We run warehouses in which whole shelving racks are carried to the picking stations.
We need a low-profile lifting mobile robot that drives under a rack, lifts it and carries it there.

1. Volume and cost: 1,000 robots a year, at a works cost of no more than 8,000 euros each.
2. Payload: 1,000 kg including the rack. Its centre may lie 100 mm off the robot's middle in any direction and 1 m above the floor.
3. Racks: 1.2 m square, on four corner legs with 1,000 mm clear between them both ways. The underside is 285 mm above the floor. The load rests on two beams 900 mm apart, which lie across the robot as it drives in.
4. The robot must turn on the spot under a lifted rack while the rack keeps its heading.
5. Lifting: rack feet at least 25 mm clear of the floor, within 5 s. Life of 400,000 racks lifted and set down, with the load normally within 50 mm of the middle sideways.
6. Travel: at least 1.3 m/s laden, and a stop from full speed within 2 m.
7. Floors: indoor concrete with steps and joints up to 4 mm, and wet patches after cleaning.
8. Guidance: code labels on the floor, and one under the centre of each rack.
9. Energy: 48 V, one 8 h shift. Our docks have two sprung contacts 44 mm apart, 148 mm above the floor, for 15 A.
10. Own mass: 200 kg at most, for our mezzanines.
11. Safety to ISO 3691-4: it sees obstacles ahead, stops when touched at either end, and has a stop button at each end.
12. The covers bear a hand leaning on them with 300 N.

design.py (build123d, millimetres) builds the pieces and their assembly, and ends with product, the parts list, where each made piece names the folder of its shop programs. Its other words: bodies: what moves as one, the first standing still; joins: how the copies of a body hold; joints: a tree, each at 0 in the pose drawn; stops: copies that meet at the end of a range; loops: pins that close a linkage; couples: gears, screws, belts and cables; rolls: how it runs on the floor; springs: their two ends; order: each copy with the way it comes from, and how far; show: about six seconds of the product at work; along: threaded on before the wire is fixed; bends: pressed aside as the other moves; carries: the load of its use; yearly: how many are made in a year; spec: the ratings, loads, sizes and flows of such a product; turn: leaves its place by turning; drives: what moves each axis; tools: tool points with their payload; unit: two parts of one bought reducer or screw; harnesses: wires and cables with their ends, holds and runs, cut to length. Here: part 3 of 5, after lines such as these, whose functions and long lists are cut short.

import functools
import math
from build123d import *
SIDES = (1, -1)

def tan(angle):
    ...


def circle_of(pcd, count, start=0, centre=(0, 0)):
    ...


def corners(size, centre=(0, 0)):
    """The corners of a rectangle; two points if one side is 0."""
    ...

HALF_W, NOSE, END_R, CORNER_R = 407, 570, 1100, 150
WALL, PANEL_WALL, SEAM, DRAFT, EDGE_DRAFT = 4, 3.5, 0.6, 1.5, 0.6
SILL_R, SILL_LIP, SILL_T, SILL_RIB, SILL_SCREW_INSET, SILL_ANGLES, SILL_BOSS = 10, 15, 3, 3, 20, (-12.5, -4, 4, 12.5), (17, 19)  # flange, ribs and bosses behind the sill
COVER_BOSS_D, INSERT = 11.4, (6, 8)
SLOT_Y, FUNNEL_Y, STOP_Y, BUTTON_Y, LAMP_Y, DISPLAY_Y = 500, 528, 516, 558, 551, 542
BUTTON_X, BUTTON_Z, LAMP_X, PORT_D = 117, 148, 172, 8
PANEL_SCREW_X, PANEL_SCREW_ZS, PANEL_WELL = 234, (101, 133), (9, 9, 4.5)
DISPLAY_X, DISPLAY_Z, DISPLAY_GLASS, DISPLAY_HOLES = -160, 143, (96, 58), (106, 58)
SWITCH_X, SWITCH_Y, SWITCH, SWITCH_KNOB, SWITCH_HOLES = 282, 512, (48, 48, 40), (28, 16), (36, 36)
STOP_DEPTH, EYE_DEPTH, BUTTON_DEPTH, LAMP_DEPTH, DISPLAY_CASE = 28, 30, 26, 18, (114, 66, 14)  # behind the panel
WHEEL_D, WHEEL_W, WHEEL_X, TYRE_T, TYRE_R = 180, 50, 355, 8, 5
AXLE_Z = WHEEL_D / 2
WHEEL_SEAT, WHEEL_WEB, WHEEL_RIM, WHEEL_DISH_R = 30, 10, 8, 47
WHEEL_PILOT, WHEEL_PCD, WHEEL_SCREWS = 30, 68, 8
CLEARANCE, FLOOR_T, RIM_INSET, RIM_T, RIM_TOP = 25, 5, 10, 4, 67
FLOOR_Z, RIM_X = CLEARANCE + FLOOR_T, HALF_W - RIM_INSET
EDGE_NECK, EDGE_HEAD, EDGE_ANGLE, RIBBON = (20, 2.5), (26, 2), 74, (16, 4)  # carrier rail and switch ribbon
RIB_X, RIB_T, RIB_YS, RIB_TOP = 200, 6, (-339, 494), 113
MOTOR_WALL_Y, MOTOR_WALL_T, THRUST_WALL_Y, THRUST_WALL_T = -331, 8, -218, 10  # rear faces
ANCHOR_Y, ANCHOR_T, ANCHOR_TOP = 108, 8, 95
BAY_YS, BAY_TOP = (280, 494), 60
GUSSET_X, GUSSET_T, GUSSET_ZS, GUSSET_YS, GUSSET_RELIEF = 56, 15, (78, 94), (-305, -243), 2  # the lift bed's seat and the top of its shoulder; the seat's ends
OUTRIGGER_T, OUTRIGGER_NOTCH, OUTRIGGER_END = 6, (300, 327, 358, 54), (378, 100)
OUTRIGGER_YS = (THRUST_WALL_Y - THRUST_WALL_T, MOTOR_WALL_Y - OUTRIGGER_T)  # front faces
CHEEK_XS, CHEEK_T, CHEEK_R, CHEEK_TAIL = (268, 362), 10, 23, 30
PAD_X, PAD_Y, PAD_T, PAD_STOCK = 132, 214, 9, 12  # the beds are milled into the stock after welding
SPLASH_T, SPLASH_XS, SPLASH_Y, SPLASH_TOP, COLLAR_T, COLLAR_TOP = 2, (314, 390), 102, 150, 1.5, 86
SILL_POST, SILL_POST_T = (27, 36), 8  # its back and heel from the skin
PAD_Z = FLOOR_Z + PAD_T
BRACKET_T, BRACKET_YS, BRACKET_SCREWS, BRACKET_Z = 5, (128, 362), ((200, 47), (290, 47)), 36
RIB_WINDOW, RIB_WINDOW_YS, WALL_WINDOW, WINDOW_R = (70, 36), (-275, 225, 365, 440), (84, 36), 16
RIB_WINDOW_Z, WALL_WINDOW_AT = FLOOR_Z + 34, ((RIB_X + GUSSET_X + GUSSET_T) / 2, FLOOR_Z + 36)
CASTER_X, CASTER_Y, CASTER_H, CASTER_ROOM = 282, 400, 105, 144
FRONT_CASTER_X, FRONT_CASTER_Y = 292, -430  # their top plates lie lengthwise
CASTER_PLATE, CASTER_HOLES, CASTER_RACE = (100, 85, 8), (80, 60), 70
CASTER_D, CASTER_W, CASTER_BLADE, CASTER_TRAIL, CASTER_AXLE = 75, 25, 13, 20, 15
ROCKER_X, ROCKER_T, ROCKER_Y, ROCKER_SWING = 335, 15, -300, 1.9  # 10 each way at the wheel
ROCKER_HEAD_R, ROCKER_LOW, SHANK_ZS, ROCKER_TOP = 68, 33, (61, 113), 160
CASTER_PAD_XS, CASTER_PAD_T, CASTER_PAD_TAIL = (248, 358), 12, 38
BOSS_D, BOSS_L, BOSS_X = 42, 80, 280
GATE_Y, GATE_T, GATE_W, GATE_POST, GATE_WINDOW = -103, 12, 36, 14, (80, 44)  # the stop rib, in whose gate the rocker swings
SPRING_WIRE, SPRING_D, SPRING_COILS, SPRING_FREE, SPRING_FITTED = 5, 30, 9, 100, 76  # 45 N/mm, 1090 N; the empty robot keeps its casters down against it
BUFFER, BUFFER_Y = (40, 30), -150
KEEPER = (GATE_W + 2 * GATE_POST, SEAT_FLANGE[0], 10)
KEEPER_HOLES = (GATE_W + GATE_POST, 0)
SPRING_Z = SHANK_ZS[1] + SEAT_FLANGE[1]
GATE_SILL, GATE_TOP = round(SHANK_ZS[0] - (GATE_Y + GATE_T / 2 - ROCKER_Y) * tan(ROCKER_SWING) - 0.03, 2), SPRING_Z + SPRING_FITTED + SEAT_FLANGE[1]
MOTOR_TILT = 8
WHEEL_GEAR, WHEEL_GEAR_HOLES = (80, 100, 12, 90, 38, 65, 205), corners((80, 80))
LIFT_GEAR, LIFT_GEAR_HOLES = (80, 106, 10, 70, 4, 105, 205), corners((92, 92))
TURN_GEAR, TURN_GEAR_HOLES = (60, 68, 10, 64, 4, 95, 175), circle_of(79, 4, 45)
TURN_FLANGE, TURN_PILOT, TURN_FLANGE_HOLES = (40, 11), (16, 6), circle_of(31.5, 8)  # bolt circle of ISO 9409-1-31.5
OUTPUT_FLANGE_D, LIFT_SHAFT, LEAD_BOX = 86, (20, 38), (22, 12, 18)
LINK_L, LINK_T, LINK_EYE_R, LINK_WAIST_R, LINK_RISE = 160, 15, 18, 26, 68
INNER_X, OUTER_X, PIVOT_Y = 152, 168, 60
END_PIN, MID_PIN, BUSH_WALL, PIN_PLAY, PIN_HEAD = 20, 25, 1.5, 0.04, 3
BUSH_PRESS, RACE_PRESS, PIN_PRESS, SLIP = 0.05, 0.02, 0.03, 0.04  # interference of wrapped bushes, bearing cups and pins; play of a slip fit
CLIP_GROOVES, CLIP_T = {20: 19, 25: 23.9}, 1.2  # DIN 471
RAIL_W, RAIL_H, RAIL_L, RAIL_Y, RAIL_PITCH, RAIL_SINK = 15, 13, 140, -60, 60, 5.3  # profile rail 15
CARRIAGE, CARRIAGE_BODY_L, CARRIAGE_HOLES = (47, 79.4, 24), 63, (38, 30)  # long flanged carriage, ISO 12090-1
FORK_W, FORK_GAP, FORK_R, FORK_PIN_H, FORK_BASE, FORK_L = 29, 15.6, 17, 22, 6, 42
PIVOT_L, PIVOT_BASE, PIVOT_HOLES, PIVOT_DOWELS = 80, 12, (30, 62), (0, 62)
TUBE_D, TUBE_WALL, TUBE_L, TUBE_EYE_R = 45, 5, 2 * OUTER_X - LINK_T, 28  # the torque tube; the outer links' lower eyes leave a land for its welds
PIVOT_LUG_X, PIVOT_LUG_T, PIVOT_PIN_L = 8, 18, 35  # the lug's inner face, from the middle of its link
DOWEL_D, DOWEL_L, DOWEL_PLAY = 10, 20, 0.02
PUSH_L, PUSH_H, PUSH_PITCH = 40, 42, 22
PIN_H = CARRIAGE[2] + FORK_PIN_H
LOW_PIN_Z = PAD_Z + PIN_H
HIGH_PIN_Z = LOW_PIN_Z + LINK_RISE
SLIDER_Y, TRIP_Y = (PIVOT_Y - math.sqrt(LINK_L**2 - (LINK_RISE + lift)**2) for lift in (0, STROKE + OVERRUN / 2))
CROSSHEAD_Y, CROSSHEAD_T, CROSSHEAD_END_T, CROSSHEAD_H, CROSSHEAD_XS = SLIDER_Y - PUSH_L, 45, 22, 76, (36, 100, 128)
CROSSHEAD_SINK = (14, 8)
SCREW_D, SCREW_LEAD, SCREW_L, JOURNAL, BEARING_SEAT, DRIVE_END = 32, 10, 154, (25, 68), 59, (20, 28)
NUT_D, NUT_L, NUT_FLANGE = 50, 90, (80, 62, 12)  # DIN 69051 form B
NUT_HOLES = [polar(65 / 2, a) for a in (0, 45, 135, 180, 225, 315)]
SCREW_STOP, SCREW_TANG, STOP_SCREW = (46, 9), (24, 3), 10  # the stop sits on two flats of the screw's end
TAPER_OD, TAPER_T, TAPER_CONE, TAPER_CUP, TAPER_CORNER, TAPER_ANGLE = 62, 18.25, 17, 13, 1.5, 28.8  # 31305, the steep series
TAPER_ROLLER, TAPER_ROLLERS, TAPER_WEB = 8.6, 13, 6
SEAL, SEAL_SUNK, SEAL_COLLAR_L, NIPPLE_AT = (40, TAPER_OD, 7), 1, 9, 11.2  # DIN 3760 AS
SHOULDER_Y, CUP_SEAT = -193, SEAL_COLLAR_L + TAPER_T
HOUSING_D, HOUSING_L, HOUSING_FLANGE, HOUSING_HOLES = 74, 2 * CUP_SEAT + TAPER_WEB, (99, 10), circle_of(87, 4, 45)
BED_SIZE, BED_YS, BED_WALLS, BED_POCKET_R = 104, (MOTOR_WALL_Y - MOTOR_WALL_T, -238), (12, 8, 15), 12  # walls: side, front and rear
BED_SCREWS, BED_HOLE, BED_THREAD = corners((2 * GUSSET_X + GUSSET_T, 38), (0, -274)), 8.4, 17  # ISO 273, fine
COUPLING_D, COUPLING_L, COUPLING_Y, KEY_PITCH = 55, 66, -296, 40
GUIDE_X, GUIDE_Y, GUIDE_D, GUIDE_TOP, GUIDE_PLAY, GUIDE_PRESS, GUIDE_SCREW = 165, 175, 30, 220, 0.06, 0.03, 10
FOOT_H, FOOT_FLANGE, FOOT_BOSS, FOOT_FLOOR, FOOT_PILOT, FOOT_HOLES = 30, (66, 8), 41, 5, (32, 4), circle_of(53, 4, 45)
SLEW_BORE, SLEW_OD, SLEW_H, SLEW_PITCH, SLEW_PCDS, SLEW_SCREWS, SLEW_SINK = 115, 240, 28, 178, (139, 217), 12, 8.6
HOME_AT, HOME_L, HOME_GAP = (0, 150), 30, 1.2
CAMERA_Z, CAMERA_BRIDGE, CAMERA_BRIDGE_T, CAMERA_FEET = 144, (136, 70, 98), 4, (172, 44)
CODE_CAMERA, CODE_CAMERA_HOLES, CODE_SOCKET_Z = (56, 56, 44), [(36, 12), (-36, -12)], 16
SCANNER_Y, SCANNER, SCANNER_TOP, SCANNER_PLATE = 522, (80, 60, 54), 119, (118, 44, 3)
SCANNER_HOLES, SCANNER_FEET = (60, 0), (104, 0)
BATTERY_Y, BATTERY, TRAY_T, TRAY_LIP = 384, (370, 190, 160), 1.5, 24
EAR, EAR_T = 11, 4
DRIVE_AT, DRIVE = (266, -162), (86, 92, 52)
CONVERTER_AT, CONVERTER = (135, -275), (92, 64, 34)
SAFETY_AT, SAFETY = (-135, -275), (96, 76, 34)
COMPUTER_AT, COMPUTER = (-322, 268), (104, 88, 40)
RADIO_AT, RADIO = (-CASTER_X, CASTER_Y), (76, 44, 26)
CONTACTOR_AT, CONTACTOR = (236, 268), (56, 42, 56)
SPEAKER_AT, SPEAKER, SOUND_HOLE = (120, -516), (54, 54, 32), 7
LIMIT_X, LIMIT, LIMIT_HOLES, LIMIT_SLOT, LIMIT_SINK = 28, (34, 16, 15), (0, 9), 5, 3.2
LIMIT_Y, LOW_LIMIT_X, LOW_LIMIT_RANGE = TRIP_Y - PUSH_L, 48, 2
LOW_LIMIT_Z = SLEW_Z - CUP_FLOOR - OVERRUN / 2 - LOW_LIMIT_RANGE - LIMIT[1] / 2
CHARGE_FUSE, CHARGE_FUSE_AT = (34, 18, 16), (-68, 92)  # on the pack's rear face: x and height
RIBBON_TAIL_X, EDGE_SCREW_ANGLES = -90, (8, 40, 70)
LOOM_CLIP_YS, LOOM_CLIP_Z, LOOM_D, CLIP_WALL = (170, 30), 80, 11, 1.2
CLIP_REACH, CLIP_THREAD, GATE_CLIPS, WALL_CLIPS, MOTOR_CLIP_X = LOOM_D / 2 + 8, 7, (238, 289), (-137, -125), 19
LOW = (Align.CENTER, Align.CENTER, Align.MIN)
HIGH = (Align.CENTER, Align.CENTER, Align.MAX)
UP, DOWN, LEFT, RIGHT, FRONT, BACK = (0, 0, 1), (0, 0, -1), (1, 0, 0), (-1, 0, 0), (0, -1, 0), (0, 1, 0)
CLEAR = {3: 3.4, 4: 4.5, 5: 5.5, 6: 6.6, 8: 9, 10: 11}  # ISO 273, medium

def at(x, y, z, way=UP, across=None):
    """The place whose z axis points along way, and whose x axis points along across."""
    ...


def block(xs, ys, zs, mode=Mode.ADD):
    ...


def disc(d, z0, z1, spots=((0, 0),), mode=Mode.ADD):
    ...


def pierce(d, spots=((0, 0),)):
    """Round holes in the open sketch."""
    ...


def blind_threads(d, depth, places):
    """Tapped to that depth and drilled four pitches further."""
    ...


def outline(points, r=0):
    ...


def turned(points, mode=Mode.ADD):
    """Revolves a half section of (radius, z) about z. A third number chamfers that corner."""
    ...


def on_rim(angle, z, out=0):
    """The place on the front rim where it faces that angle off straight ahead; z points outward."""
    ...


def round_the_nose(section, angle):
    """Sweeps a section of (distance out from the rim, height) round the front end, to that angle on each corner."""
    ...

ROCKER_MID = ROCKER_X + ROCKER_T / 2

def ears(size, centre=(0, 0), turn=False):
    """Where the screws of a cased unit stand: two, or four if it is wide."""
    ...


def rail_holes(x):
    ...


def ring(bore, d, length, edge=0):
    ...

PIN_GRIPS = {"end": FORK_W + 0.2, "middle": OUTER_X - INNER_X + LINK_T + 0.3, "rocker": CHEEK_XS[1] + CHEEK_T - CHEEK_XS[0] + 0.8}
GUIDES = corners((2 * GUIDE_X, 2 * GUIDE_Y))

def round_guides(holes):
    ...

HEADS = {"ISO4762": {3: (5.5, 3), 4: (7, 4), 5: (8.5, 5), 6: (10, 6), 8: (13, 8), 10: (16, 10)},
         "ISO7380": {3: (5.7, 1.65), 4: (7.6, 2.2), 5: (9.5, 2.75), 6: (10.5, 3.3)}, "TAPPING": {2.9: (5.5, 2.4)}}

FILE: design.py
def make_screw(standard, d, length):
    r = d / 2
    if standard == "ISO4026":
        head = [(r, 0), (0, 0)]
    elif standard == "ISO10642":
        head = [(r, -0.62 * d), (1.12 * d, 0), (0, 0)]
    else:
        across, h = HEADS[standard][d]
        crown = [(across / 2, h, 0.1 * d)] if standard == "ISO4762" else [(across / 2, 0.2 * h), (0.42 * across, 0.65 * h), (0.25 * across, h)]
        head = [(r, 0), (across / 2, 0), *crown, (0, h)]
    with BuildPart() as screw:
        turned([(0, -length), (r, -length, 0.1 * d), *head])
        with BuildSketch(Plane.XY.offset(head[-1][1])):
            RegularPolygon((0.4 if standard == "ISO4762" else 0.28) * d, 6, major_radius=False)
        extrude(amount=-0.4 * d, mode=Mode.SUBTRACT)
    return screw.part


def hexagon(flats, z0, z1):
    with BuildSketch(Plane.XY.offset(z0)) as section:
        RegularPolygon(flats / 2, 6, major_radius=False)
    extrude(section.sketch, z1 - z0)


def make_pillar(d, flats, length, stud):
    with BuildPart() as pillar:
        hexagon(flats, 0, length)
        disc(d, -stud, 0)
        disc(d, length - 2 * d - 1, length, mode=Mode.SUBTRACT)
    return pillar.part


def make_panel_nut(d, flats, h):
    with BuildPart() as nut:
        hexagon(flats, -h, 0)
        disc(d, -h, 0, mode=Mode.SUBTRACT)
    return nut.part


def make_circlip(d):
    r = CLIP_GROOVES[d] / 2
    with BuildPart() as clip:
        with BuildSketch():
            with Locations((0, 0.5)):
                Circle(r + 0.11 * d)
            with Locations((0, -r - 1)):
                RectangleRounded(12, 5.6, 1.5)
                Rectangle(3.6, 8, mode=Mode.SUBTRACT)
            pierce(2 * r)
            pierce(2, corners((7.6, 0), (0, -r - 1.6)))
        extrude(amount=CLIP_T)
    return clip.part


def make_key(w, length):
    """DIN 6885 A, along z; x = 0 is its underside."""
    with BuildPart() as key:
        with BuildSketch(Plane.YZ):
            SlotOverall(length, w, rotation=90)
        extrude(amount=w)
    return key.part


KEY_SEATS = {20: 6.5}  # a shaft's keyway floor, from its axis


def keyway(d, w, length, z):
    add(Pos(KEY_SEATS[d], 0, z) * make_key(w, length), mode=Mode.SUBTRACT)


def make_link_bush(d):
    return ring(d, d + 2 * BUSH_WALL + BUSH_PRESS, LINK_T, 0.3)


def make_rocker_bush():
    r, back = MID_PIN / 2, (MID_PIN + BUSH_PRESS) / 2 + BUSH_WALL
    with BuildPart() as bush:
        turned([(r, -20), (back, -20, 0.4), (back, 0), (r + 5, 0), (r + 5, BUSH_WALL), (r, BUSH_WALL, 0.6)])
    return bush.part


def make_dowel_pin():
    with BuildPart() as dowel:
        turned([(0, 0), (DOWEL_D / 2, 0, 0.5), (DOWEL_D / 2, DOWEL_L, 0.5), (0, DOWEL_L)])
    return dowel.part


def make_cover_insert():
    with BuildPart() as insert:
        disc(INSERT[0], -INSERT[1], 0)
        disc(5, -INSERT[1], 0, mode=Mode.SUBTRACT)
    return insert.part


def make_caster_plate():
    with BuildPart() as plate:
        with BuildSketch():
            RectangleRounded(*CASTER_PLATE[:2], 10)
            pierce(CLEAR[8], corners(CASTER_HOLES))
        extrude(amount=-CASTER_PLATE[2])
        disc(CASTER_RACE - 16, -21, 0)  # the swivel's inner race
    return plate.part


CASTER_HUB = (0, CASTER_TRAIL, CASTER_D / 2 - CASTER_H)


def make_caster_fork():
    with BuildPart() as swivel:
        disc(CASTER_RACE, -27, -CASTER_PLATE[2] - 1)
        disc(CASTER_RACE - 15.9, -21.05, 0, mode=Mode.SUBTRACT)
        blade = outline([(-26, -26), (30, -26), (CASTER_TRAIL + 15, CASTER_HUB[2] - 14), (CASTER_TRAIL - 13, CASTER_HUB[2] - 14)])
        extrude(Plane.YZ * blade, CASTER_BLADE / 2, both=True)
        with Locations(at(*CASTER_HUB, LEFT)):
            Cylinder(CASTER_AXLE / 2, CASTER_BLADE + 2 * CASTER_W)
            with Locations(*[(0, 0, s * (CASTER_BLADE / 2 + CASTER_W - 1)) for s in SIDES]):
                Cylinder(CASTER_AXLE / 2 + 3, 2)
    return swivel.part


def make_caster_wheel():
    bore = CASTER_AXLE / 2 + 0.05
    with BuildPart() as wheel:
        turned([(bore, 0), (CASTER_D / 2, 0, 2), (CASTER_D / 2, CASTER_W, 2), (24, CASTER_W), (22, CASTER_W - 2.5), (bore, CASTER_W - 2.5)])
    return wheel.part


def lead_boxes(sizes, hand):
    """The middles of a motor's two cable outlets: phases, and encoder with brake."""
    frame, *_, reach, end = sizes
    return [(x, hand * (frame + LEAD_BOX[1]) / 2, z - reach) for x, z in ((end - 62, 11), (end - 18, -11))]


def clip_seat(sizes, hand):
    """The tapped hole in a motor's flank that takes a cable clip."""
    frame, *_, reach, _ = sizes
    return at(frame / 2 + MOTOR_CLIP_X, hand * frame / 2, CLIP_REACH - reach, (0, hand, 0), UP)


def gearmotor(sizes, holes, hole_d, shaft_d, hand):
    """z = 0 is the mounting face and z the output. Planetary stages, bevel head, then servo motor, brake and encoder along x."""
    frame, flange, t, pilot, nose, reach, end = sizes
    with BuildPart() as case:
        with BuildSketch():
            RectangleRounded(flange, flange, flange / 12)
            pierce(hole_d, holes)
        extrude(amount=-t)
        disc(pilot - 0.03, 0, nose)
        disc(frame - 1, -reach, -t)
        for start, stop, less in ((-frame / 2, frame / 2, 0), (frame / 2, frame / 2 + 8, 12), (frame / 2 + 8, end - 78, 0), (end - 78, end - 76, 3), (end - 76, end, 0)):
            with BuildSketch(Plane.YZ.offset(start)):
                with Locations((0, -reach)):
                    RectangleRounded(frame - less, frame - less, frame / 7)
            extrude(amount=stop - start)
        with Locations(*lead_boxes(sizes, hand)):
            Box(*LEAD_BOX)
        blind_threads(4, CLIP_THREAD, [clip_seat(sizes, hand)])
        disc(shaft_d + 0.08, -t, nose, mode=Mode.SUBTRACT)
    return case.part


def make_wheel_gearmotor(hand):
    return gearmotor(WHEEL_GEAR, WHEEL_GEAR_HOLES, 8, 60, hand)


def make_lift_gearmotor():
    return gearmotor(LIFT_GEAR, LIFT_GEAR_HOLES, CLEAR[6], 25, -1)


def make_turn_gearmotor():
    return gearmotor(TURN_GEAR, TURN_GEAR_HOLES, 5, TURN_FLANGE[0], 1)


OUTPUT_FACE = WHEEL_X + WHEEL_SEAT - ROCKER_X


def make_wheel_output():
    with BuildPart() as output:
        disc(60, 0.1 - WHEEL_GEAR[2], WHEEL_GEAR[4] + 0.5)
        disc(OUTPUT_FLANGE_D, WHEEL_GEAR[4] + 0.5, OUTPUT_FACE)
        disc(WHEEL_PILOT - 0.03, OUTPUT_FACE, OUTPUT_FACE + 4)
        disc(8, WHEEL_GEAR[4] + 0.5, OUTPUT_FACE, circle_of(WHEEL_PCD, WHEEL_SCREWS), Mode.SUBTRACT)
    return output.part


def make_lift_output():
    with BuildPart() as output:
        disc(25, 0.1 - LIFT_GEAR[2], LIFT_GEAR[4] + 1)
        disc(LIFT_SHAFT[0], 0, LIFT_SHAFT[1])
        keyway(LIFT_SHAFT[0], 6, 20, COUPLING_Y - KEY_PITCH / 2 - MOTOR_WALL_Y + MOTOR_WALL_T)
    return output.part


def make_turn_output():
    (d, face), (pilot, h) = TURN_FLANGE, TURN_PILOT
    with BuildPart() as output:
        disc(d, 0.1 - TURN_GEAR[2], face)
        disc(pilot - 0.02, face, face + h)
        disc(5, 0, face, TURN_FLANGE_HOLES, Mode.SUBTRACT)
    return output.part


SCREW_END = SCREW_L + SCREW_TANG[1]

def make_ball_screw():
    """z = 0 is the shoulder; the thread runs up from it."""
    (journal, seat), (end, stub) = JOURNAL, DRIVE_END
    with BuildPart() as screw:
        turned([(0, -seat - stub), (end / 2, -seat - stub, 0.5), (end / 2, -seat), (journal / 2, -seat, 0.5), (journal / 2, 0), (SCREW_D / 2, 0), (SCREW_D / 2, SCREW_END, 0.5), (0, SCREW_END)])
        disc(journal + 0.02, -BEARING_SEAT, 0)  # m6
        keyway(end, 6, 20, COUPLING_Y + KEY_PITCH / 2 - SHOULDER_Y)
        for s in SIDES:
            block((-SCREW_D, SCREW_D), (s * SCREW_TANG[0] / 2, s * SCREW_D), (SCREW_L, SCREW_END), Mode.SUBTRACT)
        blind_threads(STOP_SCREW, 22, [at(0, 0, SCREW_END)])
    return screw.part


def make_ball_nut():
    across, flats, t = NUT_FLANGE
    with BuildPart() as nut:
        with BuildSketch():
            Circle(across / 2)
            Rectangle(across, flats, mode=Mode.INTERSECT)
            pierce(CLEAR[8], NUT_HOLES)
        extrude(amount=-t)
        disc(NUT_D - 0.03, 0, NUT_L - t)
        disc(SCREW_D + 0.1, -t, NUT_L, mode=Mode.SUBTRACT)
    return nut.part


# The cones of both raceways and of the rollers meet in one apex on the axis
TAPER_PITCH_R = (JOURNAL[0] + TAPER_OD) / 4
TAPER_LEAN = TAPER_ANGLE / (1 + TAPER_ROLLER / 2 / TAPER_PITCH_R)
TAPER_APEX = TAPER_T - 0.53 * TAPER_CONE - TAPER_PITCH_R / tan(TAPER_LEAN)


def make_taper_roller_bearing_outer_ring():
    with BuildPart() as cup:
        disc(TAPER_OD, 0, TAPER_CUP)
        fillet(cup.edges().filter_by(GeomType.CIRCLE).sort_by(Axis.Z)[0], TAPER_CORNER)
        Cone(*(0.04 + (z - TAPER_APEX) * tan(TAPER_ANGLE) for z in (0, TAPER_CUP)), TAPER_CUP, align=LOW, mode=Mode.SUBTRACT)
    return cup.part


def make_taper_roller_bearing_inner_ring():
    half, bore, long = TAPER_ANGLE - TAPER_LEAN, JOURNAL[0] / 2, 0.68 * TAPER_CONE
    face, low, high = (TAPER_T - share * TAPER_CONE for share in (1, 0.87, 0.19))  # the raceway lies between two ribs
    r_low, r_high = ((z - TAPER_APEX) * tan(TAPER_LEAN - half) + 0.05 for z in (low, high))
    cage, flare, sheet, rib = TAPER_PITCH_R + 0.2 * TAPER_ROLLER, 0.41 * TAPER_CONE * tan(TAPER_LEAN), 0.12 * TAPER_ROLLER, 0.35 * TAPER_ROLLER
    reach = TAPER_PITCH_R / math.sin(math.radians(TAPER_LEAN))
    with BuildPart() as cone:
        with Locations((0, 0, (low + high) / 2)):
            Cone(cage - flare, cage + flare, 0.82 * TAPER_CONE)
            Cone(cage - flare - sheet, cage + flare - sheet, 0.82 * TAPER_CONE, mode=Mode.SUBTRACT)
        with Locations(*[Rot(0, 0, 360 * k / TAPER_ROLLERS) * Pos(0, 0, TAPER_APEX) * Rot(0, TAPER_LEAN, 0) * Pos(0, 0, reach) for k in range(TAPER_ROLLERS)]):
            Cone((reach - long / 2) * tan(half), (reach + long / 2) * tan(half), long)
        turned([(bore, face), (r_low + sheet, face), (r_low + sheet, low), (r_low, low), (r_high, high), (r_high + rib, high), (r_high + rib, TAPER_T), (bore, TAPER_T)])
        fillet(cone.edges().filter_by(GeomType.CIRCLE).group_by(Axis.Z)[-1].sort_by(SortBy.RADIUS)[0], TAPER_CORNER)
    return cone.part


def make_shaft_seal():
    """z = 0 is the air side, with the dust lip."""
    r, h, w = SEAL[0] / 2, (SEAL[1] - SEAL[0]) / 2, SEAL[2]
    case = [(0.93, 0), (1, 0.1), (1, 0.9), (0.93, 1), (0.72, 1), (0.72, 0.28)]
    lips = [(0.3, 0.28), (0.4, 0.66), (0.3, 0.95), (0.23, 0.95), (0, 0.72), (0.2, 0.28), (0.2, 0.18), (0, 0.1), (0, 0.04), (0.22, 0)]
    with BuildPart() as seal:
        turned([(r + u * h, v * w) for u, v in case] + [(r + u * w, v * w) for u, v in lips])
    return seal.part


def make_grease_nipple():
    with BuildPart() as nipple:
        turned([(1.25, -5.5), (3, -5.5, 0.6), (3, 3), (2.45, 4.4), (2.45, 5.8), (3.25, 6.8), (3.25, 7.9), (1.6, 10.5), (0, 10.5), (0, 3), (1.25, 3)])
        hexagon(7, 0, 3)
    return nipple.part


def make_rocker_buffer():
    with BuildPart() as buffer:
        disc(BUFFER[0], 0, BUFFER[1])
        fillet(buffer.edges().group_by(Axis.Z)[-1], 2)
        disc(8, 0, -FLOOR_T)
    return buffer.part


def make_lock_nut():
    with BuildPart() as nut:
        turned([(JOURNAL[0] / 2, 0), (19, 0, 2), (19, 7), (JOURNAL[0] / 2, 7)])
        with PolarLocations(19, 4):
            Box(4, 5, 7, align=LOW, mode=Mode.SUBTRACT)
    return nut.part


def make_coupling():
    r, half = DRIVE_END[0] / 2, COUPLING_L / 2
    with BuildPart() as coupling:
        hub = [(COUPLING_D / 2 - 1.5, 7), (COUPLING_D / 2, 7), (COUPLING_D / 2, half, 1), (r + 0.01, half)]
        turned(hub + [(p[0], -p[1], *p[2:]) for p in hub[::-1]])
        block((0, r + 2.8), (-3, 3), (-half, half), Mode.SUBTRACT)
        with Locations(*[at(0, 0, s * KEY_PITCH / 2, LEFT) for s in SIDES]):
            Cylinder(3, COUPLING_D, align=LOW, mode=Mode.SUBTRACT)
    return coupling.part


def rail_section(play=0):
    w, waist, h = RAIL_W / 2 + play, 5.5 + play, RAIL_H
    half = [(w, 0), (w, 0.45 * h), (waist, 0.58 * h), (waist, 0.68 * h), (w, 0.8 * h), (w, h + play)]
    return Plane.XZ * outline(half + [(-x, z) for x, z in half[::-1]])


def make_rail():
    with BuildPart() as rail:
        extrude(rail_section(), RAIL_L / 2, both=True)
        with Locations(*[(0, y - RAIL_Y, RAIL_H) for _, y in rail_holes(0)]):
            CounterBoreHole(CLEAR[4] / 2, 3.75, RAIL_SINK)
    return rail.part


def make_carriage():
    w, length, h = CARRIAGE
    with BuildPart() as carriage:
        block((-16, 16), (-length / 2, length / 2), (4.3, h - 1))
        block((-w / 2, w / 2), (-CARRIAGE_BODY_L / 2, CARRIAGE_BODY_L / 2), (h - 8.9, h))
        extrude(rail_section(0.04), length, both=True, mode=Mode.SUBTRACT)
        disc(5, h - 8.9, h, corners(CARRIAGE_HOLES), Mode.SUBTRACT)
    return carriage.part


def slew_race(gap):
    return [(SLEW_PITCH / 2 + u + gap, SLEW_H / 2 + v) for u, v in ((0, -SLEW_H / 2), (0, -5), (5, 0), (0, 5), (0, SLEW_H / 2))]


def make_slew_outer():
    with BuildPart() as race:
        turned([*slew_race(0.03), (SLEW_OD / 2, SLEW_H, 1), (SLEW_OD / 2, 0, 1)])
        with Locations(*[(x, y, SLEW_H) for x, y in circle_of(SLEW_PCDS[1], SLEW_SCREWS)]):
            CounterBoreHole(CLEAR[8] / 2, 7, SLEW_SINK)
    return race.part


def make_slew_inner():
    with BuildPart() as race:
        turned([*slew_race(-0.03), (SLEW_BORE / 2, SLEW_H, 1), (SLEW_BORE / 2, 0, 1)])
        disc(8, 0, SLEW_H, circle_of(SLEW_PCDS[0], SLEW_SCREWS), Mode.SUBTRACT)
    return race.part


# Sockets on top of the cased units: name, then plug, x and y
PLUGS = {"XT90": (21.5, 10.4), "XT30": (10.6, 5.6), "MR60": (19.4, 8.4), "RJ45": (14, 13.4), "USB-A": (13, 6),
         **{f"Micro-Fit 2x{n}": (3 * n + 1.3, 7.3) for n in (1, 2, 3, 4, 6)}}
SOCKET_H = 6
DRIVE_SOCKETS = {"dc": ("XT90", 0, 32), "io": ("Micro-Fit 2x3", 0, -34), "can": ("Micro-Fit 2x2", 0, 12), "halt": ("Micro-Fit 2x3", 0, -8),
                 "a": ("MR60", 24, 2), "ea": ("Micro-Fit 2x4", 20, -20), "b": ("MR60", -24, 2), "eb": ("Micro-Fit 2x4", -20, -20)}
RADIO_SOCKETS = {"lan": ("RJ45", -22, 0)}
CONVERTER_SOCKETS = {"in": ("XT30", 26, 0), "out": ("Micro-Fit 2x1", -26, 0)}
SAFETY_SOCKETS = {"link": ("Micro-Fit 2x2", 33, 0), "stop1": ("Micro-Fit 2x2", 3, -20), "edge1": ("Micro-Fit 2x1", -22, -20),
                  "coil": ("Micro-Fit 2x2", 20, 20), "stop2": ("Micro-Fit 2x2", 0, 20), "edge2": ("Micro-Fit 2x1", -22, 20),
                  "field": ("Micro-Fit 2x3", 33, -20), "halt": ("Micro-Fit 2x6", 3, 0), "release": ("Micro-Fit 2x1", -22, 0),
                  "left brake": ("Micro-Fit 2x1", 40, 20), "right brake": ("Micro-Fit 2x1", -40, 10)}
COMPUTER_SOCKETS = {"host": ("Micro-Fit 2x2", 36, 0), "display": ("USB-A", 6, 28), "radio": ("RJ45", -30, 28),
                    "scanner": ("RJ45", -30, -28), "eye": ("RJ45", -30, 0), "up": ("RJ45", 6, -28), "down": ("RJ45", 6, 0)}


def cased_unit(size, sockets=None, fins=0):
    """A case on a base with ears, sockets on top and cooling grooves down its flanks."""
    length, width, h = size
    with BuildPart() as unit:
        with BuildSketch():
            RectangleRounded(length + 2 * EAR, width, 4)
            pierce(CLEAR[4], ears(size))
        extrude(amount=EAR_T)
        with BuildSketch():
            RectangleRounded(length, width, 4)
            if fins:
                with GridLocations(8, width, fins, 2):
                    Rectangle(4, 8, mode=Mode.SUBTRACT)
        extrude(amount=h)
        for grow, depth, mode in ((2.4, SOCKET_H, Mode.ADD), (0, 1.5, Mode.SUBTRACT)) if sockets else ():  # only the sockets' mouths are drawn
            with BuildSketch(Plane.XY.offset(h + SOCKET_H)):
                for plug, x, y in sockets.values():
                    with Locations((x, y)):
                        Rectangle(*(v + grow for v in PLUGS[plug]))
            extrude(amount=-depth, mode=mode)
    return unit.part


def make_radio():
    with BuildPart() as radio:
        add(cased_unit(RADIO, RADIO_SOCKETS))
        disc(9, RADIO[2], RADIO[2] + 62, corners((0, 24), (26, 0)))  # aerials
    return radio.part


def make_main_switch():
    """z = 0 lies on the back of the panel; the knob stands through it."""
    d, h = SWITCH_KNOB
    with BuildPart() as switch:
        Box(*SWITCH, align=HIGH)
        disc(d, 0, PANEL_WALL + 4)
        with BuildSketch():
            SlotOverall(d - 1, 8, rotation=90)
        extrude(amount=PANEL_WALL + h)
        disc(4, -10, 0, corners(SWITCH_HOLES), Mode.SUBTRACT)
    return switch.part


BATTERY_SOCKETS = {"main": ("SB50", (42, 22), at(BATTERY[0] / 2, -62, 128, LEFT)), "can": ("Micro-Fit 2x2", (14, 14), at(-BATTERY[0] / 2, -62, 128, RIGHT)),
                   "charge": ("XT60", (20, 13), at(-120, BATTERY[1] / 2, 128, BACK))}
CODE_SOCKET = at(0, CODE_CAMERA[1] / 2, CODE_SOCKET_Z, BACK)
CHARGE_FUSE_SEAT = at(CHARGE_FUSE_AT[0], BATTERY[1] / 2, CHARGE_FUSE_AT[1], BACK)
CHARGE_FUSE_SCREWS = [CHARGE_FUSE_SEAT * Pos(p) for p in ears(CHARGE_FUSE)]
SCANNER_SOCKET, FIELD_SOCKET = (at(-SCANNER[0] / 2, y, SCANNER[2] - 16, RIGHT) for y in (-6, 14))


def make_battery():
    length, width, h = BATTERY
    with BuildPart() as pack:
        with BuildSketch():
            RectangleRounded(length, width, 8)
        extrude(amount=h)
        with Locations(*[(s * 110, way * 60, h) for s in SIDES for way in SIDES]):  # grips
            Box(90, 26, 36, mode=Mode.SUBTRACT)
        for _, size, place in BATTERY_SOCKETS.values():
            with Locations(place):
                Box(*size, SOCKET_H, align=LOW)
        blind_threads(4, CLIP_THREAD, CHARGE_FUSE_SCREWS)
    return pack.part


def make_code_camera():
    w, d, h = CODE_CAMERA
    with BuildPart() as camera:
        with BuildSketch():
            RectangleRounded(w + 28, d, 5)
            pierce(CLEAR[4], [(s * x, y) for x, y in CODE_CAMERA_HOLES for s in SIDES])
        extrude(amount=EAR_T)
        Box(w, d, h, align=LOW)
        turned([(0, h), (26, h), (26, h + 16, 2), (15, h + 16), (15, h + 24, 1), (11, h + 24), (9, h + 21), (0, h + 22)])  # ring light and lens
        with Locations(CODE_SOCKET):
            Cylinder(6, SOCKET_H, align=LOW)
    return camera.part


def make_scanner():
    w, d, h = SCANNER
    top = SCANNER_TOP - FLOOR_Z - SCANNER_PLATE[2]
    with BuildPart() as scanner:
        with BuildSketch():
            RectangleRounded(w, d, 8)
        extrude(amount=h)
        turned([(0, h), (27, h), (27, h + 7, 1), (24, h + 7), (17, top, 2), (0, top)])  # the optics hood
        disc(3, 0, 8, corners(SCANNER_HOLES), Mode.SUBTRACT)
        with Locations(SCANNER_SOCKET, FIELD_SOCKET):
            Cylinder(6, SOCKET_H, align=LOW)
    return scanner.part


def make_front_camera():
    """A ring light round the lens, on a threaded barrel."""
    with BuildPart() as camera:
        turned([(0, -EYE_DEPTH), (6, -EYE_DEPTH), (6, -24), (16, -24), (16, 0), (26, 0), (26, 24, 3), (14, 24), (12, 20), (0, 20)])
    return camera.part


def make_camera_lens():
    with BuildPart() as lens:
        turned([(0, 20), (11.9, 20), (11.9, 22), (7, 23.4), (0, 24)])
    return lens.part


def make_stop_body():
    with BuildPart() as body:
        turned([(0, -STOP_DEPTH), (7.6, -STOP_DEPTH), (7.6, -12), (8, -12), (8, 0), (21, 0), (21, 3, 1), (10, 4), (10, 7), (0, 7)])
    return body.part


def make_stop_head():
    with BuildPart() as head:
        turned([(0, 7), (7, 7), (7, 12), (15, 13), (15, 22), (12, 25.5), (6, 27), (0, 27)])
    return head.part


def make_push_button():
    with BuildPart() as button:
        turned([(0, -BUTTON_DEPTH), (7, -BUTTON_DEPTH), (7, -15), (8, -15), (8, 0), (9, 0), (9, 2, 0.8), (6.3, 2), (6.3, 1), (6, 1), (6, 2.3), (0, 2.3)])
    return button.part


def make_pilot_lamp():
    with BuildPart() as lamp:
        turned([(0, -LAMP_DEPTH), (PORT_D / 2, -LAMP_DEPTH), (PORT_D / 2, 0), (5, 0), (5, 1.5), (2.5, 3), (0, 3.3)])
    return lamp.part


def make_release_socket():
    with BuildPart() as jack:
        turned([(0, -LAMP_DEPTH), (PORT_D / 2, -LAMP_DEPTH), (PORT_D / 2, 0), (5, 0), (5, 2, 0.5), (2.8, 2), (2.8, -8), (1, -8), (1, 0), (0, 0)])
    return jack.part


def make_display():
    """z = 0 lies on the back of the panel; the glass stands in its window."""
    with BuildPart() as display:
        Box(*DISPLAY_CASE, align=HIGH)
        Box(*DISPLAY_GLASS, PANEL_WALL + 1, align=LOW)
        disc(3, -8, 0, corners(DISPLAY_HOLES), Mode.SUBTRACT)
    return display.part


def make_limit_switch():
    with BuildPart() as sensor:
        Box(*LIMIT, align=LOW)
        for width, depth in ((CLEAR[3], LIMIT[2]), (6, LIMIT_SINK)):  # slots, to set where it trips
            with BuildSketch(Plane.XY.offset(LIMIT[2])):
                with Locations(*[(x, 0) for x in LIMIT_HOLES]):
                    SlotCenterToCenter(LIMIT_SLOT, width, rotation=90)
            extrude(amount=-depth, mode=Mode.SUBTRACT)
    return sensor.part


def make_home_sensor():
    with BuildPart() as sensor:
        disc(8, -HOME_L, 0)
    return sensor.part


RIBBON_TAIL_Y = NOSE - RIM_INSET - RIM_T - 8


def make_ribbon():
    back = EDGE_NECK[1] + EDGE_HEAD[1]
    section = outline([(back, -RIBBON[0] / 2), (back + RIBBON[1], -RIBBON[0] / 2), (back + RIBBON[1], RIBBON[0] / 2), (back, RIBBON[0] / 2)])
    with BuildPart() as ribbon:
        add(round_the_nose(section, EDGE_ANGLE - 10))
        with Locations(at(RIBBON_TAIL_X, -RIBBON_TAIL_Y, 0, FRONT)):  # its M8 plug
            Cylinder(3.5, RIM_T + back + 6, align=LOW)
    return ribbon.part


def make_edge_strip(size, t):
    """A rubber channel laid round a window in a wall of thickness t."""
    with BuildPart() as strip:
        for grow, half, mode in ((3, t / 2 + 1.5, Mode.ADD), (3, t / 2, Mode.SUBTRACT), (0, t / 2, Mode.ADD), (-1.5, t, Mode.SUBTRACT)):
            with BuildSketch():
                RectangleRounded(*(v + 2 * grow for v in size), WINDOW_R + grow)
            extrude(amount=half, both=True, mode=mode)
    return strip.part


def make_cable_clip():
    """The bundle runs along y, beside the screw. Its strap swings open and latches again while the foot stays screwed down."""
    r = LOOM_D / 2 + CLIP_WALL
    with BuildPart() as clip:
        with BuildSketch(Plane.XZ):
            with Locations((-CLIP_REACH, r)):
                Circle(r)
            add(outline([(-CLIP_REACH, 0), (5, 0), (5, 2 * CLIP_WALL), (-CLIP_REACH, 2 * CLIP_WALL)]))
            with Locations((-CLIP_REACH - r, r)):  # the latch
                Rectangle(3, 5)
                Rectangle(4, 0.2, mode=Mode.SUBTRACT)
            pierce(LOOM_D, [(-CLIP_REACH, r)])
        extrude(amount=5, both=True)
        disc(4.4, 0, 2 * CLIP_WALL, mode=Mode.SUBTRACT)
    return clip.part


# ======== Where each copy stands, what it moves with, and the order of assembly

PLACES, BODIES, JOINS, ORDER, SCREWS, CLIPS = {}, {"chassis": []}, [], [], {}, {}
JOINTS, STOPS, LOOPS, WHEELS, SPRINGS, BENDS = [], [], [], [], [], []
HANDS = (("left", 1), ("right", -1))
ENDS = (Rot(0, 0, 0), Rot(0, 0, 180))
# All machine screws come with a locking patch (DIN 267-28), which their names leave out
CAP, BUTTON, SUNK, GRUB, TAPPING = ("Cap screw", "ISO4762"), ("Button screw", "ISO7380"), ("Countersunk screw", "ISO10642"), ("Set screw", "ISO4026"), ("Tapping screw", "TAPPING")


def fit(piece, *places, body="chassis"):
    """Places copies of a piece on a body, and gives their names."""
    known = PLACES.setdefault(piece, [])
    names = [f"{piece}-{len(known) + k + 1}" for k in range(len(places))]
    known.extend(places)
    BODIES.setdefault(body, []).extend(names)
    return names


def put(copies, way=UP, travel=300, steps=ORDER, path=None):
    steps.append({"put": copies, **({"path": path} if path else {"from": way, "travel": travel})})
    return copies


def screw_in(kind, d, length, places, body="chassis", steps=ORDER, path=None):
    name = f"{kind[0]} {'M' * (kind != TAPPING)}{d}x{length}"
    SCREWS[name] = (kind[1], d, length)
    names, ways = fit(name, *places, body=body), {}
    for copy, place in zip(names, places):
        ways.setdefault(tuple(round(v, 6) for v in place.z_axis.direction), []).append(copy)
    for way, copies in ways.items():
        put(copies, way, length + 12, steps, path)
    return names


def clip_on(name, place, body="chassis", steps=ORDER):
    (clip,) = put(fit("Cable clip", place, body=body), tuple(place.z_axis.direction), 20, steps)
    screw_in(BUTTON, 4, 8, [place * Pos(0, 0, 2 * CLIP_WALL)], body, steps)
    CLIPS[name] = {"by": clip, "at": tuple((place * Pos(-CLIP_REACH, 0, LOOM_D / 2 + CLIP_WALL)).position), "along": tuple(place.y_axis.direction)}


def join(how, base, copies):
    JOINS.extend([copy, base, how] for copy in copies)
    return copies


def aside(name):
    ORDER.append({"group": name, "steps": []})
    return ORDER[-1]["steps"]


def joint(name, kind, on, point, axis, moves=None, **more):
    JOINTS.append({"name": name, "type": kind, "on": on, "moves": moves or name, "at": point, "axis": axis, **more})


def level(spots, z, way=UP):
    return [at(x, y, z, way) for x, y in spots]


def lengthwise(s, x, t, y=0, z=0):
    """An upright plate of thickness t whose inner face lies x from the middle, on side s."""
    return at(x if s > 0 else -x - t, y, z, LEFT)


def crosswise(s, y, t, x=0):
    """An upright plate of thickness t whose front face lies at y, drawn for the left and turned over for the right."""
    return at(s * x, y + t * (s > 0), 0, (0, -s, 0), (s, 0, 0))


def caster(name, x, y, on, steps, turn=0):
    """It is screwed on from below, through the floor's opening; the wheels swivel aside for the key."""
    top = Pos(x, y, CASTER_H)
    seat = top * Rot(0, 0, turn)
    wheels = fit("Caster wheel", *[top * Pos(CASTER_HUB) * at(s * (CASTER_BLADE / 2 + 0.25), 0, 0, (s, 0, 0)) for s in SIDES], body=f"{name} wheel")
    put(fit("Caster plate", seat, body=on) + fit("Caster fork", top, body=f"{name} swivel") + wheels, DOWN, 120, steps)
    heads = [seat * at(u, v, -CASTER_PLATE[2], DOWN) for u, v in corners(CASTER_HOLES)]
    for s in SIDES:
        screw_in(CAP, 8, 16, [head for head in heads if s * (head.position.X - x) > 0], on, steps, [[0, 0, -16.5], [s * 10, 0, 0], [0, 0, -100]])
    joint(f"{name} swivel", "hinge", on, (x, y, CASTER_H - 16), UP)
    joint(f"{name} wheel", "hinge", f"{name} swivel", (x, y + CASTER_TRAIL, CASTER_D / 2), LEFT)
    WHEELS.append([f"{name} wheel", *wheels])


def pin_in(kind, d, x, y, z, way, body, steps=ORDER, then=None):
    """A pin about x that goes in along way (1 is +x), what is then slid onto it, and its circlip."""
    grip = PIN_GRIPS[kind]
    start = x - way * grip / 2
    (shaft,) = put(fit(f"{kind.capitalize()} pin", at(start, y, z, (way, 0, 0)), body=body), (-way, 0, 0), grip + 46, steps)
    if then:
        put([then], steps=steps, path=[[way * grip, 0, 0], [0, 0, -200]])
    join("snap", shaft, put(fit(f"Circlip {d} mm", at(start + way * (grip + 0.05), y, z, (way, 0, 0)), body=body), (way, 0, 0), 6, steps))
    return [shaft]


def pivot_dowels(place, base, body="chassis", steps=ORDER):
    dowels = fit("Dowel pin", *[place * Pos(x, y, -PAD_T) for x, y in corners(PIVOT_DOWELS)], body=body)
    join("press", base, put(dowels, tuple(place.z_axis.direction), 40, steps))


def pivot_block(place, base, body, steps):
    pivot_dowels(place, base, body, steps)
    put(fit("Pivot block", place, body=body), tuple(place.z_axis.direction), 200, steps)
    screw_in(CAP, 8, 20, [place * Pos(x, y, PIVOT_BASE) for x, y in corners(PIVOT_HOLES)], body, steps)


# The chassis is welded in a fixture
(FLOOR,) = put(fit("Floor plate", Pos(0, 0, CLEARANCE)))
for piece, places in (
        ("Main rib", [lengthwise(s, RIB_X, RIB_T) for s in SIDES]),
        ("Thrust wall", [at(0, THRUST_WALL_Y, 0, FRONT)]),
        ("Gusset", [lengthwise(s, GUSSET_X, GUSSET_T) for s in SIDES]),
        ("Motor wall", [at(0, MOTOR_WALL_Y, 0, FRONT)]),
        ("Lift pad", [Pos(0, 0, FLOOR_Z)]),
        ("Right lift pad", [Pos(0, 0, FLOOR_Z)]),
        ("Anchor wall", [at(0, ANCHOR_Y + ANCHOR_T, 0, FRONT)]),
        ("Bay rib", [at(0, y, 0, FRONT) for y in BAY_YS]),
        ("Outrigger", [crosswise(s, y, OUTRIGGER_T) for y in OUTRIGGER_YS for s in SIDES]),
        ("Rocker cheek", [lengthwise(s, x, CHEEK_T, ROCKER_Y, AXLE_Z) for s in SIDES for x in CHEEK_XS]),
        ("Caster bridge", [at(s * CASTER_X, CASTER_Y, CASTER_H, UP, (s, 0, 0)) for s in SIDES]),
        ("Battery tray", [Pos(0, BATTERY_Y, FLOOR_Z)]),
        ("Panel bracket", [end * crosswise(s, PANEL_WALL - SLOT_Y, BRACKET_T, PANEL_SCREW_X) for end in ENDS for s in SIDES]),
        ("Stop rib", [crosswise(s, GATE_Y - GATE_T / 2, GATE_T) for s in SIDES]),
        ("Splash wall", [crosswise(s, SPLASH_Y - SPLASH_T / 2, SPLASH_T) for s in SIDES]),
        ("Caster collar", [Pos(s * FRONT_CASTER_X, FRONT_CASTER_Y, FLOOR_Z) for s in SIDES]),
        ("Rim", ENDS),
        ("Sill post", [end * on_rim(angle, 0, RIM_INSET) * at(0, SILL_POST_T / 2, 0, FRONT, DOWN) for end in ENDS for angle in SILL_ANGLES])):
    join("weld", FLOOR, put(fit(piece, *places)))
for k in (1, 2):
    join("weld", f"Main rib-{k}", ["Thrust wall-1", "Motor wall-1", "Anchor wall-1", "Bay rib-1", "Bay rib-2", f"Outrigger-{k}", f"Outrigger-{k + 2}", f"Stop rib-{k}", f"Caster bridge-{k}"])
    join("weld", f"Gusset-{k}", ["Thrust wall-1", "Motor wall-1"])
    for outrigger in (k, k + 2):
        join("weld", f"Outrigger-{outrigger}", [f"Rocker cheek-{2 * k - 1}", f"Rocker cheek-{2 * k}"])

# Cable clips: along the ribs for the turn motor's loom and the left drive's feed, and where looms cross a wall
for k, y in enumerate(LOOM_CLIP_YS, 1):
    clip_on(f"clip{k}", at(-RIB_X - RIB_T, y, LOOM_CLIP_Z, RIGHT, UP))
    clip_on(f"feed{k}", at(RIB_X + RIB_T, y, LOOM_CLIP_Z, LEFT, DOWN))
for name, x in (("clip3", -GATE_CLIPS[0]), ("left gate", GATE_CLIPS[1]), ("right gate", -GATE_CLIPS[1])):
    clip_on(name, at(x, GATE_Y, RIB_TOP, UP, (x, 0, 0)))
for name, x, s in zip(("motor wall", "scanner"), WALL_CLIPS, SIDES):
    clip_on(name, at(x, MOTOR_WALL_Y - MOTOR_WALL_T / 2, RIB_TOP, UP, (s, 0, 0)))
join("snap", "Main rib-2", put(fit("Rib edge strip", at(-RIB_X - RIB_T / 2, RIB_WINDOW_YS[1], RIB_WINDOW_Z, RIGHT)), RIGHT, 20))

# Running gear
for hand, s in HANDS:
    rocker, wheel, out = f"{hand} rocker", f"{hand} wheel", (s, 0, 0)
    caster(f"{hand} rear caster", s * CASTER_X, CASTER_Y, "chassis", ORDER)

    steps, drive = aside(rocker), at(s * ROCKER_X, 0, AXLE_Z, out, (0, *polar(1, MOTOR_TILT)))
    (arm,) = put(fit("Rocker arm", lengthwise(s, ROCKER_X, ROCKER_T), body=rocker), steps=steps)
    (boss,) = join("weld", arm, put(fit("Rocker boss", at(s * BOSS_X, ROCKER_Y, AXLE_Z, out), body=rocker), out, 100, steps))
    join("weld", arm, put(fit("Caster pad", at(s * FRONT_CASTER_X, FRONT_CASTER_Y, CASTER_H + CASTER_PAD_T * (s < 0), (0, 0, s), out), body=rocker), DOWN, 100, steps))
    for x, way in ((BOSS_X + BOSS_L, out), (BOSS_X, (-s, 0, 0))):
        join("press", boss, put(fit("Rocker bush", at(s * x, ROCKER_Y, AXLE_Z, way), body=rocker), way, 40, steps))
    put(fit(f"{hand.capitalize()} wheel gearmotor", drive, body=rocker) + fit("Wheel output flange", drive, body=wheel), (-s, 0, 0), 120, steps)
    screw_in(CAP, 8, 25, [drive * Pos(u, v, ROCKER_T) for u, v in WHEEL_GEAR_HOLES], rocker, steps)
    clip_on(f"{hand} motor", drive * clip_seat(WHEEL_GEAR, s), rocker, steps)
    caster(f"{hand} front caster", s * FRONT_CASTER_X, FRONT_CASTER_Y, rocker, steps, 90)
    gate = (s * ROCKER_MID, GATE_Y)
    seats = join("press", arm, put(fit("Spring seat", Pos(*gate, SHANK_ZS[1]), body=rocker), UP, 20, steps))
    (buffer,) = put(fit("Rocker buffer", Pos(s * ROCKER_MID, BUFFER_Y, FLOOR_Z)))
    put([f"@{rocker}"])
    pin_in("rocker", MID_PIN, s * (sum(CHEEK_XS) + CHEEK_T) / 2, ROCKER_Y, AXLE_Z, -s, "chassis")
    (spring,) = put(fit("Rocker spring", Pos(*gate, SPRING_Z)))
    steps = aside(f"{hand} keeper")
    (keeper,) = put(fit("Rocker keeper", Pos(*gate, GATE_TOP)), steps=steps)
    seats = seats + join("press", keeper, put(fit("Spring seat", at(*gate, GATE_TOP, DOWN)), DOWN, 20, steps))
    put([f"@{hand} keeper"])
    screw_in(CAP, 6, 30, level(corners(KEEPER_HOLES, gate), GATE_TOP + KEEPER[2]))
    SPRINGS.append({"copy": spring, "from": [rocker, (*gate, SPRING_Z)], "to": ["chassis", (*gate, SPRING_Z + SPRING_FITTED)]})
    BENDS.append([buffer, arm])

    steps, axle = aside(wheel), drive * Pos(0, 0, WHEEL_X - ROCKER_X)
    (hub,) = put(fit("Wheel hub", axle, body=wheel), steps=steps)
    (tyre,) = join("overmould", hub, put(fit("Tyre", axle, body=wheel), out, 60, steps))  # moulded on, not slid on
    put([f"@{wheel}"], out, 80)
    screw_in(CAP, 8, 20, [axle * Pos(u, v, WHEEL_SEAT + WHEEL_WEB) for u, v in circle_of(WHEEL_PCD, WHEEL_SCREWS)], wheel)
    join("snap", hub, put(fit("Wheel cap", axle * Pos(0, 0, WHEEL_SEAT + WHEEL_WEB), body=wheel), out, 30))

    # A level floor holds the rocker still: it swings where wheel or caster meets a bump or a dip
    joint(rocker, "hinge", "chassis", (s * (BOSS_X + BOSS_L / 2), ROCKER_Y, AXLE_Z), LEFT, range=[-ROCKER_SWING, ROCKER_SWING], holds_by="load")
    joint(wheel, "hinge", rocker, (s * WHEEL_X, 0, AXLE_Z), LEFT)
    STOPS += [{"joint": rocker, "at": way * ROCKER_SWING, "between": pair} for way, pair in zip(SIDES, (seats, [arm, f"Stop rib-{1 + (s < 0)}"]))]
    WHEELS.append([wheel, tyre])


def on_screw(y, way=BACK, across=None):
    return at(0, y, LOW_PIN_Z, way, across)


# The lift: bed, thrust housing, limit switches, rails and the screw with its crosshead, then its drive and the guide posts
join("glue", FLOOR, put(fit("Sight pane", Pos(0, 0, FLOOR_Z))))
put(fit("Lift bed", Pos(0, BED_YS[0], LOW_PIN_Z)), path=[[0, MOTOR_WALL_T + 1, 0], [0, 0, 200]])
screw_in(CAP, 8, 30, level(BED_SCREWS, GUSSET_ZS[1]))
steps, near, far = aside("thrust housing"), SHOULDER_Y - CUP_SEAT, SHOULDER_Y - CUP_SEAT - TAPER_WEB
(housing,) = put(fit("Thrust housing", on_screw(SHOULDER_Y, FRONT)), steps=steps)
for y, way in ((near, BACK), (far, FRONT)):
    join("press", housing, put(fit("Taper bearing cup", on_screw(y, way)), way, 40, steps))
put(["@thrust housing"], path=[[0, 40, 0], [0, 0, 200]])
screw_in(CAP, 6, 25, [on_screw(BED_YS[1] + HOUSING_FLANGE[1]) * Pos(p) for p in HOUSING_HOLES], path=[[0, 65, 0], [0, 0, 200]])
put(fit("Grease nipple", Pos(0, SHOULDER_Y - NIPPLE_AT, LOW_PIN_Z + HOUSING_D / 2)), UP, 20)
for piece, place in (("Limit switch", Pos(LIMIT_X, LIMIT_Y, FLOOR_Z)), ("Lower limit switch", at(LOW_LIMIT_X, ANCHOR_Y, LOW_LIMIT_Z, FRONT))):
    put(fit(piece, place))
    screw_in(CAP, 3, 16, [place * Pos(x, 0, LIMIT[2] - LIMIT_SINK) for x in LIMIT_HOLES])
for s in SIDES:
    put(fit("Profile rail", Pos(s * INNER_X, RAIL_Y, PAD_Z)))
    screw_in(CAP, 4, 16, level(rail_holes(s * INNER_X), PAD_Z + RAIL_H - RAIL_SINK))
    put(fit("Rail carriage", Pos(s * INNER_X, SLIDER_Y, PAD_Z), body="crosshead"), path=[[0, RAIL_L, 0], [0, 0, 200]])
steps = aside("lift screw")
put(fit("Ball screw", on_screw(SHOULDER_Y, BACK, UP), body="lift screw") + fit("Ball nut", on_screw(CROSSHEAD_Y - CROSSHEAD_T), body="crosshead"), steps=steps)
put(fit("Crosshead", on_screw(CROSSHEAD_Y, FRONT), body="crosshead"), BACK, 150, steps)
screw_in(CAP, 8, 25, [on_screw(CROSSHEAD_Y - CROSSHEAD_T - NUT_FLANGE[2], FRONT) * Pos(p) for p in NUT_HOLES], "crosshead", steps)
put(fit("Screw stop", on_screw(SHOULDER_Y + SCREW_L, BACK, UP), body="lift screw"), BACK, 20, steps)
screw_in(SUNK, STOP_SCREW, 25, [on_screw(SHOULDER_Y + SCREW_L + SCREW_STOP[1])], "lift screw", steps)
put(fit("Seal collar", on_screw(SHOULDER_Y, FRONT), body="lift screw"), FRONT, 110, steps)
join("press", housing, put(fit("Shaft seal", on_screw(SHOULDER_Y - SEAL_SUNK, FRONT)), FRONT, 110, steps))
join("press", "Ball screw-1", put(fit("Taper bearing cone", on_screw(near), body="lift screw"), FRONT, 100, steps))
put(["@lift screw"], path=[[0, 100, 0], [0, 0, 200]])
join("press", "Ball screw-1", put(fit("Taper bearing cone", on_screw(far, FRONT), body="lift screw"), FRONT, 130))

put(fit("Seal collar", on_screw(far - TAPER_T, FRONT), body="lift screw"), FRONT, 130)
# The front seal's lip faces outward, so that spent grease lifts it and leaves
join("press", housing, put(fit("Shaft seal", on_screw(SHOULDER_Y - HOUSING_L + SEAL_SUNK + SEAL[2], FRONT)), FRONT, 130))
put(fit("Bearing lock nut", on_screw(far - CUP_SEAT, FRONT), body="lift screw"), FRONT, 130)
KEY_Z = LOW_PIN_Z + KEY_SEATS[DRIVE_END[0]]
put(fit("Coupling key", at(0, COUPLING_Y + KEY_PITCH / 2, KEY_Z, BACK, UP), body="lift screw"), UP, 100)
put(fit("Push bar", *level(corners((2 * INNER_X, 0), (0, SLIDER_Y)), PAD_Z + CARRIAGE[2]), body="crosshead"))
screw_in(CAP, 5, 14, [p for s in SIDES for p in level(corners(CARRIAGE_HOLES, (s * INNER_X, SLIDER_Y)), PAD_Z + CARRIAGE[2] + FORK_BASE)], "crosshead")
# The screw in its bearings places the crosshead, and the rails place the push bars: only then are they screwed together, through clearance holes
screw_in(CAP, 8, 30, [on_screw(CROSSHEAD_Y - CROSSHEAD_END_T + CROSSHEAD_SINK[1], FRONT) * Pos(p) for p in corners((2 * INNER_X, PUSH_PITCH))], "crosshead")
put(fit("Coupling", on_screw(COUPLING_Y, BACK, UP), body="lift screw"), path=[[0, -90, 0], [0, 0, 200]])
steps, LIFT_MOTOR = aside("lift motor"), on_screw(MOTOR_WALL_Y - MOTOR_WALL_T)
put(fit("Lift gearmotor", LIFT_MOTOR) + fit("Lift output shaft", on_screw(MOTOR_WALL_Y - MOTOR_WALL_T, BACK, UP), body="lift screw"), steps=steps)
put(fit("Coupling key", at(0, COUPLING_Y - KEY_PITCH / 2, KEY_Z, BACK, UP), body="lift screw"), UP, 60, steps)
put(["@lift motor"], path=[[0, -42, 0], [0, 0, 200]])
screw_in(CAP, 6, 25, [LIFT_MOTOR * at(u, v, -LIFT_GEAR[2], DOWN) for u, v in LIFT_GEAR_HOLES])
screw_in(GRUB, 6, 12, level(corners((0, KEY_PITCH), (0, COUPLING_Y)), KEY_Z + 6 + 12), "lift screw")
for k, (x, y) in enumerate(GUIDES, 1):
    steps = aside(f"guide {k}")
    (foot,) = put(fit("Guide foot", Pos(x, y, PAD_Z)), steps=steps)
    join("press", foot, put(fit("Guide post", Pos(x, y, PAD_Z + FOOT_FLOOR)), UP, 40, steps))
    screw_in(SUNK, GUIDE_SCREW, 25, [at(x, y, PAD_Z - FOOT_PILOT[1], DOWN)], steps=steps)
    put([f"@guide {k}"], path=[[0, 0, 8], [0, -5.5, 0], [0, 0, 200]])
screw_in(CAP, 6, 16, level(round_guides(FOOT_HOLES), PAD_Z + FOOT_FLANGE[1]))
join("snap", "Thrust wall-1", put(fit("Wall edge strip", at(WALL_WINDOW_AT[0], THRUST_WALL_Y - THRUST_WALL_T / 2, WALL_WINDOW_AT[1], FRONT)), FRONT, 30))

# The outer links are welded to their tube in a fixture, and then bored and bushed
CROSS_Y, CROSS_Z = (SLIDER_Y + PIVOT_Y) / 2, (LOW_PIN_Z + HIGH_PIN_Z) / 2
OUTER = "outer links"
steps = aside(OUTER)
(tube,) = put(fit("Torque tube", at(-TUBE_L / 2, PIVOT_Y, LOW_PIN_Z, LEFT), body=OUTER), steps=steps)
for s in SIDES:
    place = at(s * TUBE_L / 2, CROSS_Y, CROSS_Z, (s, 0, 0), (0, PIVOT_Y - CROSS_Y, LOW_PIN_Z - CROSS_Z))
    join("weld", tube, put(fit("Outer link", place, body=OUTER), (s, 0, 0), 30, steps))
for k, (s, place) in enumerate(zip(SIDES, PLACES["Outer link"]), 1):
    bushes = fit("End bush", place * Pos(-LINK_L / 2, 0), body=OUTER) + fit("Middle bush", place, place * Pos(LINK_L / 2, 0), body=OUTER)
    join("press", f"Outer link-{k}", put(bushes, (s, 0, 0), 30, steps))
joint(OUTER, "hinge", "chassis", (OUTER_X, PIVOT_Y, LOW_PIN_Z), LEFT)

# Inner links and pivot lugs get their pins on the bench press, and are slid into the outer links
built = OUTER
for hand, s in HANDS:
    inner, slider, foot = f"{hand} inner link", f"{hand} slider", at(s * OUTER_X, PIVOT_Y, PAD_Z, UP, (s, 0, 0))
    steps = aside(f"{hand} lug")
    (lug,) = put(fit("Pivot lug", foot), steps=steps)
    join("press", lug, put(fit("Pivot pin", foot * at(PIVOT_LUG_X + PIVOT_LUG_T, 0, PIN_H, RIGHT)), (s, 0, 0), 50, steps))
    steps, place = aside(f"{hand} scissor"), at(s * INNER_X - LINK_T / 2, CROSS_Y, CROSS_Z, LEFT, (0, SLIDER_Y - CROSS_Y, LOW_PIN_Z - CROSS_Z))
    (bar,) = put(fit("Scissor link", place, body=inner), steps=steps)
    join("press", bar, put(fit("End bush", *[place * Pos(p) for p in corners((LINK_L, 0))], body=inner), LEFT, 30, steps))
    join("press", bar, pin_in("middle", MID_PIN, s * (INNER_X + OUTER_X) / 2, CROSS_Y, CROSS_Z, s, inner, steps, f"@{built}"))
    put([f"@{hand} lug"], (s, 0, 0), 50, steps)
    pivot_dowels(foot, "Lift pad-1" if s > 0 else "Right lift pad-1")
    built = f"{hand} scissor"
    joint(inner, "hinge", "crosshead", (s * INNER_X, SLIDER_Y, LOW_PIN_Z), LEFT)
    LOOPS += [{"between": pair, "at": point, "axis": LEFT} for pair, point in (
        ([inner, OUTER], (s * (INNER_X + OUTER_X) / 2, CROSS_Y, CROSS_Z)),
        ([inner, "lift frame"], (s * INNER_X, PIVOT_Y, HIGH_PIN_Z)),
        ([OUTER, slider], (s * OUTER_X, SLIDER_Y, HIGH_PIN_Z)))]

# Both scissors are lowered onto the dowels as one. The lugs' inboard screws go in from the middle, under the inner links; the end pins slide in by hand
put([f"@{built}"])
for s in SIDES:
    for side, path in ((1, None), (-1, [[0, 0, 21], [-s * 30, 0, 0], [0, 0, 200]])):
        screws = corners((0, PIVOT_HOLES[1]), (s * (OUTER_X + side * PIVOT_HOLES[0] / 2), PIVOT_Y))
        screw_in(CAP, 8, 20, level(screws, PAD_Z + PIVOT_BASE), path=path)
    pin_in("end", END_PIN, s * INNER_X, SLIDER_Y, LOW_PIN_Z, s, "crosshead")

# The code cameras stand back to back on the turn axis
steps = aside("camera bridge")
put(fit("Camera bridge", Pos(0, 0, FLOOR_Z)), steps=steps)
for place in (Pos(0, 0, CAMERA_Z), at(0, 0, CAMERA_Z - CAMERA_BRIDGE_T, DOWN, RIGHT)):
    put(fit("Code camera", place), tuple(place.z_axis.direction), 120, steps)
    screw_in(CAP, 4, 8, [place * Pos(u, v, EAR_T) for u, v in CODE_CAMERA_HOLES], steps=steps)
put(["@camera bridge"])
screw_in(CAP, 4, 8, level(corners(CAMERA_FEET), FLOOR_Z + CAMERA_BRIDGE_T))

# Electrics and battery
UNITS = {"Servo drive": [Pos(s * DRIVE_AT[0], DRIVE_AT[1], FLOOR_Z) for s in SIDES], "Converter": [Pos(*CONVERTER_AT, FLOOR_Z)],
         "Safety unit": [Pos(*SAFETY_AT, FLOOR_Z)], "Computer": [Pos(*COMPUTER_AT, FLOOR_Z)], "Contactor": [at(*CONTACTOR_AT, FLOOR_Z, UP, BACK)],
         "Speaker": [Pos(*SPEAKER_AT, FLOOR_Z)], "Radio": [at(*RADIO_AT, RIB_TOP, UP, BACK)]}
put([copy for piece, places in UNITS.items() for copy in fit(piece, *places)], path=[[0, 0, 90], [0, -6, 0], [0, 0, 200]])
